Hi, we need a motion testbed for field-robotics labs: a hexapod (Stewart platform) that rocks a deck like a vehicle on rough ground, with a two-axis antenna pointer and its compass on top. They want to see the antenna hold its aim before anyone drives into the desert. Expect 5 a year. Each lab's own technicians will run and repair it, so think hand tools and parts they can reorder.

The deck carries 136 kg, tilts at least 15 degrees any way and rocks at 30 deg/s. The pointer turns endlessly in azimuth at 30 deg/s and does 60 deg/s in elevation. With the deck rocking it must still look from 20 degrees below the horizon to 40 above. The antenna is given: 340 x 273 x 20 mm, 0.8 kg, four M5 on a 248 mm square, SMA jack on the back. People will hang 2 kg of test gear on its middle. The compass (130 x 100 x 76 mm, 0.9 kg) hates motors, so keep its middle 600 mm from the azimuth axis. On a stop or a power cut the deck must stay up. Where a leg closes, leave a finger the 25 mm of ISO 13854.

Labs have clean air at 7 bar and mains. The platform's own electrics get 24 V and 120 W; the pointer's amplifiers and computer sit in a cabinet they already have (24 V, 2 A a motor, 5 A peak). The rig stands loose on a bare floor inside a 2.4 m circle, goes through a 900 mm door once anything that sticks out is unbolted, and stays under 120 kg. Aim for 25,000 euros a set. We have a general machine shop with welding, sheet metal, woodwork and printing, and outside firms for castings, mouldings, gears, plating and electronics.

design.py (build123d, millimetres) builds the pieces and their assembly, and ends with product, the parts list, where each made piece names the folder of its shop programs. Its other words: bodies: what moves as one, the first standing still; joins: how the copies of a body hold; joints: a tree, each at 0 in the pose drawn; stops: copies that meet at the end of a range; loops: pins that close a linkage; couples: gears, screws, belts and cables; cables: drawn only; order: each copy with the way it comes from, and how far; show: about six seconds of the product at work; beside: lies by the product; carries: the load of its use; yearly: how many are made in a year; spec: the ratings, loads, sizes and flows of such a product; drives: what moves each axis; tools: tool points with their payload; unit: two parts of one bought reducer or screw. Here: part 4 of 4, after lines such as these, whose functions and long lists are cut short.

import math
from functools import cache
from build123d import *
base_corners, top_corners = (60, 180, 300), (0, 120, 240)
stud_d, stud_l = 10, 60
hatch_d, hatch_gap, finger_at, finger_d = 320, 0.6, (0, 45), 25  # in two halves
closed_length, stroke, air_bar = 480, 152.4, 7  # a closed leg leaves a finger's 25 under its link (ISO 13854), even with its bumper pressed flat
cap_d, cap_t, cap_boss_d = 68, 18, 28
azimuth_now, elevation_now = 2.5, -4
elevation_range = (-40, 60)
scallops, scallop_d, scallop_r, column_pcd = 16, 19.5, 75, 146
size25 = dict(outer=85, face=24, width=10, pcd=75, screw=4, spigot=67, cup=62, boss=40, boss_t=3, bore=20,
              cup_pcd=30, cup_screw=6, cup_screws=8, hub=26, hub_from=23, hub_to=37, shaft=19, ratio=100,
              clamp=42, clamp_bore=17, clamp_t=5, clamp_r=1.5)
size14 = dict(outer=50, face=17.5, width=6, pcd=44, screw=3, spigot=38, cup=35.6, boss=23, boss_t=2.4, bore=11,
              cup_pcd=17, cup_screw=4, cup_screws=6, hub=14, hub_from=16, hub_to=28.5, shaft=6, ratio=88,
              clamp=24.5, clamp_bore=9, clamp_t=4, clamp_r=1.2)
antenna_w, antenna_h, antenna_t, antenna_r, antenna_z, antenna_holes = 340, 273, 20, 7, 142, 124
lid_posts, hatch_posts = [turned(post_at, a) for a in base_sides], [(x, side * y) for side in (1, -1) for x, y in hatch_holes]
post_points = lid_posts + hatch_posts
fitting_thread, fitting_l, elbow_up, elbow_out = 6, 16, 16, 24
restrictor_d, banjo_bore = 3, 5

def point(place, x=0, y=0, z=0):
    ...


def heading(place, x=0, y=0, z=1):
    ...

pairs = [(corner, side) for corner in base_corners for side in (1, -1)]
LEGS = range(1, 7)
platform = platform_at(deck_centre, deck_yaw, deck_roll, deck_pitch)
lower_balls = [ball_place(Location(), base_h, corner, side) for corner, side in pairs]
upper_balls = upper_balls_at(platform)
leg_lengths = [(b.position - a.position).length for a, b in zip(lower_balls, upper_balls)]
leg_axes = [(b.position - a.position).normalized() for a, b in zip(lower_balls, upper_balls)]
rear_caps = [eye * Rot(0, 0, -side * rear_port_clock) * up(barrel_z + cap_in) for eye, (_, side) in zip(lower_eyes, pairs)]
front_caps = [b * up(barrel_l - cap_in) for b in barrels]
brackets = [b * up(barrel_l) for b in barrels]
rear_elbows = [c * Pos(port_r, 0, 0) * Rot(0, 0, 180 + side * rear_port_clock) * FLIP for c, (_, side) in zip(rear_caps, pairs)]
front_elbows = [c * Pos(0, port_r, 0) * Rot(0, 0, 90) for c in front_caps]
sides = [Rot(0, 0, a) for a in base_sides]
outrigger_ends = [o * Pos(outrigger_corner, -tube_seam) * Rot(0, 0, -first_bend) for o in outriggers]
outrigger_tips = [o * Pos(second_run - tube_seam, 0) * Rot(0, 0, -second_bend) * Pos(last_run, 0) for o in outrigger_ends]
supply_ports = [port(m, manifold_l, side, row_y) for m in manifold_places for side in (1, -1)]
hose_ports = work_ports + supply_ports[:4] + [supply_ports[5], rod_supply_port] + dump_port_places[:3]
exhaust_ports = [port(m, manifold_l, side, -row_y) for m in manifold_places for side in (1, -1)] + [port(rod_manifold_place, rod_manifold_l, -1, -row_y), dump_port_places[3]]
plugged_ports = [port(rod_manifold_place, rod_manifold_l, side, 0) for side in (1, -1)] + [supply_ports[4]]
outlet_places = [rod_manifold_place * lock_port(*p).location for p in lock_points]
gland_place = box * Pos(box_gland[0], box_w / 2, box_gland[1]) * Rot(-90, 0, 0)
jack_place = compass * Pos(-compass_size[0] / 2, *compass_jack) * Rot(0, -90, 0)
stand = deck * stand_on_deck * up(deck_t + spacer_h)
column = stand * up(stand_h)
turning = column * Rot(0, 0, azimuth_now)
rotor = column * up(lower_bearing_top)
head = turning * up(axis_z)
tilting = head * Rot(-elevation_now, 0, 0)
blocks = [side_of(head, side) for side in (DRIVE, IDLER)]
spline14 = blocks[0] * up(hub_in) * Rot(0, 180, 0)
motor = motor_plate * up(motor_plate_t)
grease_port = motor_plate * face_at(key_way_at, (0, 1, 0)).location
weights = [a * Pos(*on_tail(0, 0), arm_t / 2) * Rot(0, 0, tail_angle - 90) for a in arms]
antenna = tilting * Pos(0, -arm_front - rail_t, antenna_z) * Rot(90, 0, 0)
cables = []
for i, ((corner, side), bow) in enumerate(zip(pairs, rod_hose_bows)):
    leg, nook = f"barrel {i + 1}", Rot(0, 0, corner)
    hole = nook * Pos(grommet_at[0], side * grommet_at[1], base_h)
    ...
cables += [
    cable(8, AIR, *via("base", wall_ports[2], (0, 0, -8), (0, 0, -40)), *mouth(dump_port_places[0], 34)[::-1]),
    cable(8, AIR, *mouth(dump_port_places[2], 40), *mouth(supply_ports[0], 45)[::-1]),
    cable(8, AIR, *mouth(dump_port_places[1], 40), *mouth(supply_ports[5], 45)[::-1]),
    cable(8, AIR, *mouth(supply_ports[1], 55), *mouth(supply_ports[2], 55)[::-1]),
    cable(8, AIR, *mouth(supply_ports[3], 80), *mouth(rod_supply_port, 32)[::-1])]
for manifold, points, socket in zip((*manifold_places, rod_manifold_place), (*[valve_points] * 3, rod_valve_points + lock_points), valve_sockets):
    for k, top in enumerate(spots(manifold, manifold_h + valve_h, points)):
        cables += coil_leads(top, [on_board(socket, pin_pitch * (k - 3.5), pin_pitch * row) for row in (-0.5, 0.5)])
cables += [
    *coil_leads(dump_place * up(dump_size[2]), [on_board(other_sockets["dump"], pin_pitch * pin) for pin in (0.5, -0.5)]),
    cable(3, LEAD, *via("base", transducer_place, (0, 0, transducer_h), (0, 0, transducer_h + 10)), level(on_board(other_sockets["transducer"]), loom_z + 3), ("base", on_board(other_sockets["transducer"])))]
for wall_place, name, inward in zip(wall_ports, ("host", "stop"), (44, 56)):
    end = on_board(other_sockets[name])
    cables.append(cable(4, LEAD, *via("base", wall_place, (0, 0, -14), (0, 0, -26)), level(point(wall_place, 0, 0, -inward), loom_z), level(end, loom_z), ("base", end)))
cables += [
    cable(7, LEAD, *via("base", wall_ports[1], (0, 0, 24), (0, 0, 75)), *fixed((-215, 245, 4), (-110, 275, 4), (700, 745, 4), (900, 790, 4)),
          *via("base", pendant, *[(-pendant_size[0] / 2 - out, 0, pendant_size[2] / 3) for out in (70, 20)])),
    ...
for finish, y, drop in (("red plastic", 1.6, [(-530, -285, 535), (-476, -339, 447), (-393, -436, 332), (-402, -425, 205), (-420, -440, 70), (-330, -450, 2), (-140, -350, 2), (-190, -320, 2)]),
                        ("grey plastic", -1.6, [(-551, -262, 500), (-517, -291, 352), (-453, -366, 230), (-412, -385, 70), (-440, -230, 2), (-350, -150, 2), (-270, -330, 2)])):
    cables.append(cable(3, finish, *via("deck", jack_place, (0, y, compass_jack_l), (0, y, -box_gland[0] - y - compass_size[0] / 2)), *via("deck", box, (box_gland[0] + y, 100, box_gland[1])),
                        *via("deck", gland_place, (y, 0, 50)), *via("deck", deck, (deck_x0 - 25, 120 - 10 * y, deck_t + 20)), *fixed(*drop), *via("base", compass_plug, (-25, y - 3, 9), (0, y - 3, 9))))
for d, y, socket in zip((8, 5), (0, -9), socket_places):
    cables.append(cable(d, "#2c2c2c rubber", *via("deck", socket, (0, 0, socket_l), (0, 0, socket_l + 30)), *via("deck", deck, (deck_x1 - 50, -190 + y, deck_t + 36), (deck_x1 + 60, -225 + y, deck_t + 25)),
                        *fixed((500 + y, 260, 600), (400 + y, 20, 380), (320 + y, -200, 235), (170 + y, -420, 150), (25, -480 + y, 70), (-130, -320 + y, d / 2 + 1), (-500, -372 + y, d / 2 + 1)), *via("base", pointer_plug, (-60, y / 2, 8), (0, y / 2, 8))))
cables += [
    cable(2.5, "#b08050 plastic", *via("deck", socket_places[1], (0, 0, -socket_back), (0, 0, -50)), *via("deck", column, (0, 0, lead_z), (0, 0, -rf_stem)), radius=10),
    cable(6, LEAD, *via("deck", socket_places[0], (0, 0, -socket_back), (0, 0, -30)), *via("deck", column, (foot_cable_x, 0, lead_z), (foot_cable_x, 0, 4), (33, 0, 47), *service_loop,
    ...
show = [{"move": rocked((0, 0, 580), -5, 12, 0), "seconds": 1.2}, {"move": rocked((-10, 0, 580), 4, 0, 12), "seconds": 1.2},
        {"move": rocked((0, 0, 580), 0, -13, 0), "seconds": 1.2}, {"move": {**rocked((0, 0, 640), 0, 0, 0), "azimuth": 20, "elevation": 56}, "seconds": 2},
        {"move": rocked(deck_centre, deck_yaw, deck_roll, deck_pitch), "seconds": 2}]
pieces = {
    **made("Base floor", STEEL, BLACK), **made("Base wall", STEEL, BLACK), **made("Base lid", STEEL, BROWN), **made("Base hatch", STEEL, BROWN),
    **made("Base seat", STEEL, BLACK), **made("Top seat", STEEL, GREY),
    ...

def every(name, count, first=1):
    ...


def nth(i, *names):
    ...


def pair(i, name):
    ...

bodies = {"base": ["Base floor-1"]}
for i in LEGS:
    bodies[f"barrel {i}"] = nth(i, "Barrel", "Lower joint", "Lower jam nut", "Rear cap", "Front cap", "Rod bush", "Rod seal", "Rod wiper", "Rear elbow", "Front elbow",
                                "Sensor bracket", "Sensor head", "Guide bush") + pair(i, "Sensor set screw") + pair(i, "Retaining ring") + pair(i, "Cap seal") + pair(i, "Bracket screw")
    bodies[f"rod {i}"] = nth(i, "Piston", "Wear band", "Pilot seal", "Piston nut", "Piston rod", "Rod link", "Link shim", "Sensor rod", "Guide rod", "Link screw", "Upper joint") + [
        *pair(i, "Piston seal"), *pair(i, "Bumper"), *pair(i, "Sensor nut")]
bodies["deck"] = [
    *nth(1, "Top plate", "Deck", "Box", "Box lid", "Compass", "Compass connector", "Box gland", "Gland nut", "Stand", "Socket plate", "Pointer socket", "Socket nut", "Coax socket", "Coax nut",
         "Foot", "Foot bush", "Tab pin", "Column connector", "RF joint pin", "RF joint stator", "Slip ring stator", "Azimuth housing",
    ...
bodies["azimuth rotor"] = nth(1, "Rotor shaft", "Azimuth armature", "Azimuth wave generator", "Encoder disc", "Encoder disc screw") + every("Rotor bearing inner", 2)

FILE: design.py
bodies["head"] = [
    *nth(1, "Head", "Spindle", "Home pin", "Roller inner ring", "Cable tube", "Tube seal", "RF joint rotor", "RF collar screw", "Slip ring rotor", "Slip ring screw", "Azimuth flexspline", "Azimuth clamp ring", "Purge screw", "Head cover",
         "Drive block", "Idler block", "Elevation circular spline", "Motor plate", "Grease plug", "Grease plug washer", "Elevation motor", "Buffer"),
    *[copy for name, count in {"Azimuth cup screw": 8, "Head screw": 6, "Cover screw": 4, "Limit switch": 2, "Stop pin": 2, "Block screw": 8, "Hub bearing outer": 4,
                               "Block circlip": 2, "Motor plate screw": 6, "Motor screw": 4}.items() for copy in every(name, count)]]
bodies["elevation rotor"] = nth(1, "Elevation motor shaft", "Elevation wave generator", "Wave generator screw")
bodies["antenna"] = [
    *nth(1, "Antenna", "Elevation flexspline", "Elevation clamp ring", "Hub plug", "Coax elbow"),
    *[copy for name, count in {"Hub": 2, "Hub bearing inner": 4, "Hub spacer": 2, "Hub circlip": 2, "Hub screw": 2, "Elevation cup screw": 6, "Limit flag": 2, "Flag screw": 6, "Arm": 2, "Arm screw": 12, "Counterweight": 2,
                               "Weight pin": 4, "Antenna rail": 2, "Rail screw": 4, "Antenna screw": 4}.items() for copy in every(name, count)]]

# Welds are MIG, and weld nuts are projection welded. "glue" on a round seat is retaining compound.
# Every screw and stud without a lock nut is set with medium thread locker, and so are the rod ends and links; air fittings and the grease plug have their own face seals.
# Each upper rod end is drawn against its link with 40 N m, with a spanner on each; 0.05 more shim between them turns the eye by 14 degrees. The lower jam nuts then set the eyes square.
# The studs are class 10.9, drawn to 25 kN on seats that are masked from the paint. All ball bearings are sealed.
# Circlips and wear bands are sprung into grooves ("snap")
joins = [[copy, "Top plate-1", "weld"] for copy in every("Deck nut", 8)]
for frame, plate in (("Base", "Base floor-1"), ("Top", "Top plate-1")):
    for k in (1, 2, 3):
        joins += [[f"{frame} wall-{k}", other, "weld"] for other in (plate, f"{frame} wall-{k % 3 + 1}", f"{frame} seat-{k}")]
for k in (1, 2, 3):
    joins += [[f"Outrigger-{k}", f"Outrigger end-{k}", "weld"]]
    joins += [[f"Bolt sleeve-{n}", f"Outrigger-{k}", "weld"] for n in (k, k + 3)]
    joins += [[f"Tube plug-{k}", f"Outrigger-{k}", "press"], [f"Tube plug-{k + 3}", f"Outrigger end-{k}", "press"]]
seat_nuts = {f"Base seat-{k}": (pair(k, "Weld nut"), lower_balls[2 * k - 1]) for k in (1, 2, 3)}
for k, corner in enumerate(top_corners, 1):
    legs = [i for i, (foot, side) in zip(LEGS, pairs) if (corner + foot + 60 * side) % 360 == 0]
    seat_nuts[f"Top seat-{k}"] = ([f"Weld nut-{6 + i}" for i in legs], upper_balls[legs[0] - 1])
joins += [[copy, seat, "weld"] for seat, (copies, _) in seat_nuts.items() for copy in copies]
for i in LEGS:
    joins += [[f"Guide bush-{i}", f"Sensor bracket-{i}", "press"], [f"Rod bush-{i}", f"Front cap-{i}", "press"], [f"Rod wiper-{i}", f"Front cap-{i}", "press"], [f"Wear band-{i}", f"Piston-{i}", "snap"]]
    joins += [[clip, f"Barrel-{i}", "snap"] for clip in pair(i, "Retaining ring")] + [[bumper, f"Piston-{i}", "glue"] for bumper in pair(i, "Bumper")]
joins += [[a + "-1", b + "-1", how] for a, b, how in (
    ("Tab pin", "Motor cap", "press"), ("Foot bush", "Foot", "press"), ("RF joint pin", "Foot", "press"), ("Buffer", "Stop pin", "press"), ("Azimuth seal", "Bearing retainer", "press"), ("Home pin", "Spindle", "press"),
    ("Cable tube", "Spindle", "glue"), ("Tube seal", "Cable tube", "press"), ("Azimuth stator", "Motor case", "glue"), ("Azimuth armature", "Rotor shaft", "glue"),
    ("Azimuth wave generator", "Rotor shaft", "press"))]
for k, (motor_seat, hub_seat) in enumerate((("Motor cap-1", "Drive block-1"), ("Motor case-1", "Idler block-1")), 1):
    joins += [[f"Lead bush-{k}", ("Motor cap-1", "Azimuth housing-1")[k - 1], "press"], [f"Rotor bearing outer-{k}", motor_seat, "press"], [f"Rotor bearing inner-{k}", "Rotor shaft-1", "press"]]
    joins += [[f"Block circlip-{k}", hub_seat, "snap"], [f"Hub circlip-{k}", f"Hub-{k}", "snap"], [f"Stop pin-{k}", hub_seat, "press"], [f"Limit switch-{k}", "Drive block-1", "glue"]]
    joins += [[race_copy, f"Hub-{k}", "press"] for race_copy in pair(k, "Hub bearing inner")]
    joins += [[pin, f"Counterweight-{k}", "press"] for pin in pair(k, "Weight pin")]


def put(copies, way=None, travel=60, **more):
    step = {"put": [copies] if isinstance(copies, str) else copies}
    return {**step, **({"from": way, "travel": travel} if way is not None else {}), **more}


def group(name, *steps):
    return {"group": name, "steps": list(steps)}


Z = Vector(0, 0, 1)
N = heading(platform)
order = [*[group(seat.lower(), put(seat), put(copies, -heading(ball_at), 15)) for seat, (copies, ball_at) in seat_nuts.items()],
         put("Base floor-1"), *[put(f"{part}{k}", Z, 100) for part in ("Base wall-", "@base seat-") for k in (1, 2, 3)],
         put(every("Lid post", len(post_points)), Z, 100), put(every("Post screw", len(post_points)), -Z, 20)]
for k, (side_place, start, tip) in enumerate(zip(sides, outrigger_ends, outrigger_tips), 1):
    out, on_run = heading(side_place, 1, 0, 0), heading(start, 1, 0, 0)
    order += [group(f"outrigger {k}", put(f"Outrigger-{k}"), put(f"Outrigger end-{k}", on_run, 20), put([f"Bolt sleeve-{k}", f"Bolt sleeve-{k + 3}"], out, 70),
                    put(f"Tube plug-{k}", heading(side_place, 0, 1, 0), 25), put(f"Tube plug-{k + 3}", heading(tip, 1, 0, 0), 25)),
              put(f"@outrigger {k}", Z, 120), put(nth(k, "Pivot bolt", "Outrigger bolt"), out, 100),
              put([f"Outrigger washer-{k}", f"Outrigger washer-{k + 3}"], -out, 26), put([f"Outrigger nut-{k}", f"Outrigger nut-{k + 3}"], -out, 23),
              put(("Host socket-1", "Pendant socket-1", "Air inlet-1")[k - 1], out, 30), put(f"Panel nut-{k}", -out, 20)]

order += [group("rod manifold", put("Rod manifold-1"), *[put(f"Rod line fitting-{k}", heading(place), 10) for k, place in enumerate(outlet_places, 1)],
                *[put(f"Port plug-{k}", heading(place), 10) for k, place in enumerate(plugged_ports[:2], 1)], put("Pressure transducer-1", Z, 10)),
          put(every("Valve manifold", 3) + ["Dump valve-1"], Z, 90), put("@rod manifold", Z, 90), put(every("Manifold screw", 8) + every("Dump valve screw", 2), Z, 90),
          *[put(f"{name}-{k}", heading(place), 10) for name, places in (("Hose fitting", hose_ports), ("Silencer", exhaust_ports[:-1])) for k, place in enumerate(places, 1)],
          put(f"Silencer-{len(exhaust_ports)}", path=[heading(exhaust_ports[-1]) * 25, Z * 80]),
          put("Port plug-3", heading(plugged_ports[2]), 10),
          *[put(every(f"{size} {job} valve", 6), Z, 80) for size in ("Fine", "Coarse") for job in ("fill", "vent")], put(every("Rod side valve", 2) + every("Rod lock valve", 6), Z, 80),
          put(every("Board standoff", 4), Z, 90), put("Valve board-1", Z, 80), put(every("Board screw", 4), Z, 80),
          group("lid", put("Base lid-1"), put(every("Grommet", 6), Z, 10)), put("@lid", Z, 15), put(every("Lid screw", 3), Z, 15)]
for i, u in zip(LEGS, leg_axes):
    rear_seal, front_seal = pair(i, "Cap seal")
    rear_ring, front_ring = pair(i, "Retaining ring")
    lower_nut, upper_nut = pair(i, "Sensor nut")
    stud_way = heading(lower_balls[i - 1])
    order += [
        group(f"rear cap {i}", put(f"Rear cap-{i}"), put(rear_seal, u, 20)),
        group(f"front cap {i}", put(f"Front cap-{i}"), put(f"Rod bush-{i}", -u, 50), put(front_seal, -u, 20), put(f"Rod seal-{i}", u, 20), put(f"Rod wiper-{i}", u, 10)),
        group(f"piston {i}", put(f"Piston-{i}"), put(f"Pilot seal-{i}", u, 10), put(f"Wear band-{i}", u, 25), *[put(pair(i, part)[k], u * way, 15) for part in ("Piston seal", "Bumper") for k, way in enumerate((-1, 1))],
              put(f"Piston rod-{i}", u, 35), put(f"Piston nut-{i}", -u, 15)),
        group(f"bracket {i}", put(f"Sensor bracket-{i}"), put(f"Guide bush-{i}", u, 35)),
        group(f"leg {i}", put(f"Barrel-{i}"), put(f"@rear cap {i}", -u, 35), put(rear_ring, -u, 15), put(f"@piston {i}", u, 220), put(f"@front cap {i}", u, 280), put(front_ring, u, 260),
              put(f"Rear elbow-{i}", -u, 20), put(f"Front elbow-{i}", u, 20), put(f"@bracket {i}", u, 280), put(pair(i, "Bracket screw"), u, 30),
              put(f"Rod link-{i}", u, 50), put(f"Link shim-{i}", u, 30), put(nth(i, "Upper joint", "Upper ball"), u, 35), put(f"Guide rod-{i}", -u, 270),
              group(f"sensor {i}", put(nth(i, "Sensor head", "Sensor rod")), put(lower_nut, u, 20)), put(f"@sensor {i}", -u, 240),
              put(pair(i, "Sensor set screw"), heading(brackets[i - 1], 0, 1, 0), 20), put([f"Link screw-{i}", upper_nut], u, 20),
              group(f"lower joint {i}", put(nth(i, "Lower joint", "Lower ball")), put(f"Lower jam nut-{i}", u, 30)), put(f"@lower joint {i}", -u, 25)),
        put(f"@leg {i}", stud_way, 32), put(f"Lower stud-{i}", stud_way, stud_l + 2)]
order += [group("top frame", put("Top plate-1"), put(every("Deck nut", 8), -N, 10), *[put(f"{part}{k}", -N, 100) for part in ("Top wall-", "@top seat-") for k in (1, 2, 3)]),
          put("@top frame", N, 70), *[put(f"Upper stud-{i}", heading(ball_at), stud_l + 2) for i, ball_at in zip(LEGS, upper_balls)]]

FORWARD, MOUTH = heading(tilting, 0, -1, 0), heading(stand, 1, 0, 0)
for k, name in ((1, "Drive"), (2, "Idler")):
    out = heading(blocks[k - 1])
    inner_parts = [put("Elevation flexspline-1", -out, 45), put("Elevation clamp ring-1", -out, 35), put(every("Elevation cup screw", 6), -out, 35), put("Elevation circular spline-1", -out, 15),
                   group("wave generator", put("Elevation wave generator-1"), put("Wave generator screw-1", heading(spline14, 0, 1, 0), 15)),
                   group("elevation motor", put("Motor plate-1"), put(nth(1, "Elevation motor", "Elevation motor shaft"), -out, 30), put(every("Motor screw", 4), out, 25), put("@wave generator", out, 25)),
                   put("@elevation motor", -out, 20), put(every("Motor plate screw", 6), -out, 30),
                   put("Grease plug washer-1", heading(grease_port), 10), put("Grease plug-1", heading(grease_port), 10)] if k == 1 else []
    boss_parts = [put("Buffer-1", out, 10), put(every("Limit switch", 2), out, 20)] if k == 1 else []
    order += [group(f"hub {k}", put(f"Hub-{k}"), put(f"Limit flag-{k}", -out, 45), put(every("Flag screw", 3, 3 * k - 2), -out, 45)),
              group(f"{name} cartridge", put(f"{name} block-1"), put(f"Stop pin-{k}", out, 15), *boss_parts,
                    *[put(nth(n, "Hub bearing outer", "Hub bearing inner"), -out, 60) for n in (2 * k - 1, 2 * k)],
                    put(f"Block circlip-{k}", -out, 45), put(f"@hub {k}", out, 50), put(f"Hub spacer-{k}", -out, 45), put(f"Hub circlip-{k}", -out, 45), *inner_parts),
              group(f"arm {k}", put(f"Arm-{k}"), put(f"Counterweight-{k}", heading(weights[k - 1], 0, 1, 0), 20), put(pair(k, "Weight pin"), out, 35))]
order += [
    group("spindle", put("Spindle-1"), put("Home pin-1", -N, 15), put(nth(1, "Roller outer ring", "Roller inner ring"), N, 30), put("Azimuth flexspline-1", -N, 15),
          put("Azimuth clamp ring-1", -N, 40), put(every("Azimuth cup screw", 8), -N, 45), put("Cable tube-1", -N, 30), put("Tube seal-1", -N, 160)),
    group("rotor", put("Rotor shaft-1"), put("Azimuth armature-1", -N, 55)),
    group("motor cap", put("Motor cap-1"), put(nth(1, "Rotor bearing outer", "Rotor bearing inner"), N, 15), put(nth(1, "Lead bush", "Tab pin"), -N, 15)),
    group("azimuth motor", put("Motor case-1"), put("Bearing shim-1", -N, 50), put(nth(2, "Rotor bearing outer", "Rotor bearing inner"), -N, 50), put("Azimuth stator-1", -N, 40), put("@rotor", -N, 70),
          put("@motor cap", -N, 30), put(every("Motor cap screw", 4), -N, 20), put("Azimuth wave generator-1", N, 20),
          put("Column connector-1", -N, 30), put(every("Connector screw", 2), -N, 30),
          put(nth(1, "Encoder disc", "Encoder head"), -N, 30), put(every("Encoder screw", 2), -N, 25), put("Encoder disc screw-1", heading(column, -1, 0, 0), 15)),
    group("foot", put("Foot-1"), put(nth(1, "Foot bush", "RF joint pin"), -N, 10)),
    group("sockets", put("Socket plate-1"), put(nth(1, "Pointer socket", "Coax socket"), MOUTH, 15), put(nth(1, "Socket nut", "Coax nut"), -MOUTH, 25)),
    group("antenna", put("Antenna-1"), put(every("Antenna rail", 2), -FORWARD, 15), put(every("Antenna screw", 4), -FORWARD, 20)),
    group("retainer", put("Bearing retainer-1"), put("Azimuth seal-1", N, 10)),
    group("head", put("Head-1"), put("Purge screw-1", heading(head, 0, -1, 0), 30)),
    group("pointer", put("Azimuth housing-1"), put("Lead bush-2", -N, 85), put("Azimuth circular spline-1", N, 75), put(every("Azimuth spline screw", 6), N, 80), put("Home switch-1", N, 70), put(every("Home switch screw", 2), N, 75),
          put("@spindle", N, 210), put("@retainer", N, 15), put(every("Retainer screw", 8), N, 20), put("@azimuth motor", -N, 160), put(every("Motor case screw", 6), -N, 85),
          put(nth(1, "Slip ring stator", "Slip ring rotor"), -N, 55), put("Slip ring screw-1", heading(turning, -1, 0, 0), 12),
          put(nth(1, "RF joint stator", "RF joint rotor"), -N, 20), put("RF collar screw-1", heading(turning, -1, 0, 0), 12),
          put("@foot", -N, 90), put(every("Column screw", scallops), -N, 40),
          put("@head", N, 20), put(every("Head screw", 6), N, 125),
          *[step for k, name, depth in ((1, "Drive", 150), (2, "Idler", 30)) for step in (
              put(f"@{name} cartridge", heading(blocks[k - 1]), depth), put(every("Block screw", 4, 4 * k - 3), heading(blocks[k - 1]), 20),
              put(f"@arm {k}", heading(blocks[k - 1]), 30), put(every("Arm screw", 6, 6 * k - 5), heading(blocks[k - 1]), 25))],
          put("Hub plug-1", heading(blocks[0]), 15), put("Coax elbow-1", heading(blocks[1]), 15), put(every("Hub screw", 2), heading(tilting), 12),
          put("Head cover-1", N, 10), put(every("Cover screw", 4), N, 15), put("@antenna", FORWARD, 30),
          *[put(pair(k, "Rail screw"), path=[-FORWARD * 32, heading(blocks[k - 1]) * 30]) for k in (1, 2)],
          put("Stand-1", -N, 30), put(every("Foot screw", 4), -N, 55), put("@sockets", MOUTH, 40), put(every("Socket plate screw", 2), -N, 12)),
    group("deck", put("Deck-1"), put("Box-1", N, 20), put(every("Box screw", 4), N, 120), put(every("Box washer", 4), -N, 15), put(every("Box nut", 4), -N, 15),
          put("Box gland-1", heading(gland_place), 15), put("Gland nut-1", path=[-heading(gland_place) * 8, N * 90]), put("Compass-1", N, 90),
          put(every("Compass screw", 4), N, 90), put("Compass connector-1", path=[heading(jack_place) * 12, N * 90]), put("Box lid-1", N, 20), put(every("Box lid screw", 4), N, 40)),
    put("@deck", N, 30), put(every("Deck washer", 6), N, 10), put(every("Deck screw", 6), N, 25),
    put(every("Stand spacer", 2), N, 20), put("@pointer", N, 30), put(every("Stand screw", 4), N, 90), put(every("Stand washer", 2), -N, 15), put(every("Stand nut", 2), -N, 15),
    *[put(f"Base hatch-{k}", path=[Z * 12, Vector(30, -side * hatch_d / 4, 0), Vector(600, 0, 0)]) for k, side in ((1, 1), (2, -1))],
    put(every("Lid screw", len(hatch_posts), 4), path=[Z * 15, Vector(600, 0, 0)]),
    put(nth(1, "Power supply", "Supply terminals"), Z, 50), put(nth(1, "Compass plug", "Pointer plug", "Host plug", "Air coupling", "Mains plug"), Z, 30),
    put(nth(1, "Stop pendant", "Stop button", "Reset button"), Z, 30), put(every("Leg prop", 6), Z, 30)]

# Each ball swings 33 degrees off square to its stud and turns freely about it. Lean and twist together ask 31 at most over the legs' strokes, which tilt the deck 20 degrees any way.
swing = {"tilt": [-35, 35], "lean": [-35, 35], "turn": [-35, 35]}
joints = [
    *[{"name": f"foot {i}", "type": "ball", "on": "base", "moves": f"barrel {i}", "at": lower_balls[i - 1].position, "axis": leg_axes[i - 1], "range": swing} for i in LEGS],
    *[{"name": f"leg {i}", "type": "slide", "on": f"barrel {i}", "moves": f"rod {i}", "at": front_caps[i - 1].position, "axis": leg_axes[i - 1],
       "range": [closed_length - leg_lengths[i - 1], closed_length + stroke - leg_lengths[i - 1]]} for i in LEGS],
    {"name": "deck ball", "type": "ball", "on": "rod 1", "moves": "deck", "at": upper_balls[0].position, "axis": leg_axes[0], "range": {**swing, "lean": [-50, 15]}},
    {"name": "azimuth", "type": "hinge", "on": "deck", "moves": "head", "at": head.position, "axis": N},
    {"name": "azimuth rotor", "type": "hinge", "on": "deck", "moves": "azimuth rotor", "at": rotor.position, "axis": N},
    {"name": "elevation", "type": "hinge", "on": "head", "moves": "antenna", "at": head.position, "axis": heading(blocks[0]), "range": [limit - elevation_now for limit in elevation_range]},
    {"name": "elevation rotor", "type": "hinge", "on": "head", "moves": "elevation rotor", "at": motor.position, "axis": heading(blocks[0])}]

product = {
    "name": "Hexapod Stewart platform testbed with antenna pointer",
    "yearly": 5,
    "pieces": pieces,
    "bodies": bodies,
    "joins": joins,
    "joints": joints,
    "stops": [{"joint": f"leg {i}", "at": closed_length + end * stroke - leg_lengths[i - 1], "between": [pair(i, "Bumper")[end], f"{cap} cap-{i}"]}
              for i in LEGS for end, cap in enumerate(("Rear", "Front"))],
    "loops": [{"between": [f"rod {i}", "deck"], "type": "ball", "at": upper_balls[i - 1].position, "axis": leg_axes[i - 1]} for i in LEGS[1:]],
    "couples": [{"follows": f"{axis.lower()} rotor", "drive": axis.lower(), "ratio": -size["ratio"], "between": [f"{axis} wave generator-1", f"{axis} flexspline-1"], "unit": True}
                for axis, size in (("Azimuth", size25), ("Elevation", size14))],
    # Legs: 7 bar on the 63.5 bore gives 2,210 N, 1,500 N against the rod side's lowest 2.4 bar and 580 N against its highest 5.5; the seals take 90 N of each.
    # A leg runs 250 mm/s while the deck rocks and the rod sides trade their air, which costs 220 N in restrictor and lock valve; all six in one direction run about 60 mm/s.
    # Pointer: motor torque x ratio x 0.35 on the lightly loaded azimuth set, and x 0.6 on the elevation set; the amplifiers limit the peaks.
    "drives": [*[{"joint": f"leg {i}", "by": nth(i, "Barrel", "Piston"), "rated": 1410, "peak": 2120, "speed": 250} for i in LEGS],
               {"joint": "azimuth", "by": nth(1, "Azimuth stator", "Azimuth armature"), "rated": 7, "peak": 17.5, "speed": 48},
               {"joint": "elevation", "by": nth(1, "Elevation motor", "Elevation motor shaft"), "rated": 4.7, "peak": 11.8, "speed": 60}],
    # The payload is tried on top of the antenna's own 0.8 kg, which the counterweights balance to 0.3 N m
    "tools": [{"on": "Antenna-1", "at": point(antenna, 0, 0, antenna_t / 2), "payload_kg": 2}],
    "carries": [{"on": ["Top plate-1"], "newtons": 1334}],
    # Air, 7 bar from the shop's filter-regulator, in valves, fittings and hoses for 10 bar: inlet, dump valve, supply galleries; two fill and two vent valves for each cap side, one of each for the rod gallery,
    # and a lock valve between that gallery and each rod side. All 32 are normally closed. On a stop or without power they shut within 20 ms and the dump valve vents the supply:
    # each of the twelve chambers keeps its own air, so no leg's force rises and the deck stays where it is, on 7 N/mm or more in its softest direction.
    # Stopped at 250 mm/s with the rated load it swings on by 25 mm and 1.5 degrees, and comes back. After a reset the gallery is filled before the locks open.
    # Before it is switched off, the controller lowers the deck level onto the bumpers and vents all chambers. For work under it the deck is let down onto the six leg props, and the manual overrides vent the chambers.
    # If a hose bursts, the restrictor in its elbow holds that leg to 350 mm/s.
    # 24 V, 5 A: floor supply, host socket, fuse on the valve board; the compass has a lead of its own (0.2 A).
    # 24 V for the valves, 1.7 A at most in use and 2.8 A with all on: through the stop button and a relay on the board, then 32 poppet valves and the dump valve, each with two leads and a low-side output.
    # The relay holds itself, and only the reset button draws it: neither releasing the stop nor the supply's return starts anything.
    # The pendant with both buttons is for the operator's hand or desk, outside the outriggers and the deck's sweep; without its plug nothing runs.
    # 5 V, 0.1 A: the board's regulator; controller, serial line, six potentiometers and the transducer, each on its own lead and analogue input.
    # Pointer, 24 V, 2 A a motor and 5 A peak, with 5 V for encoders and optical switches: from the amplifiers and encoder board in their own cabinet, by the socket
    # in the stand (two poles for each motor lead) to the column's connector; the elevation motor, its encoder and both limit switches go on through the slip ring, the antenna through the RF joint.
    # The second contacts of stop button and relay go out on the host lead and disable both amplifiers, which then short their motors. There are no brakes.
    "cables": cables,
    "order": order,
    "show": show,
    "beside": nth(1, "Power supply", "Supply terminals", "Stop pendant", "Stop button", "Reset button") + every("Leg prop", 6),
    "spec": {
        "grams": 110000,
        "volts": 24, "watts": 120,
        "loads": [{"in": "Barrel-5", "bar": air_bar}],
        "flows": [{"of": "air", "bar": air_bar, "in": point(supply_ports[0], 0, 0, 8), "out": point(supply_ports[1], 0, 0, 8), "bore": 4},
                  {"of": "air", "bar": air_bar, "in": point(rear_elbows[4], elbow_out - 3, 0, elbow_up), "out": point(rear_caps[4], 0, 0, cap_t + 20), "bore": restrictor_d},
                  {"of": "air", "bar": air_bar, "in": point(front_elbows[4], elbow_out - 3, 0, elbow_up), "out": point(front_caps[4], 20, 0, -cap_t - 10), "bore": restrictor_d}]},
}
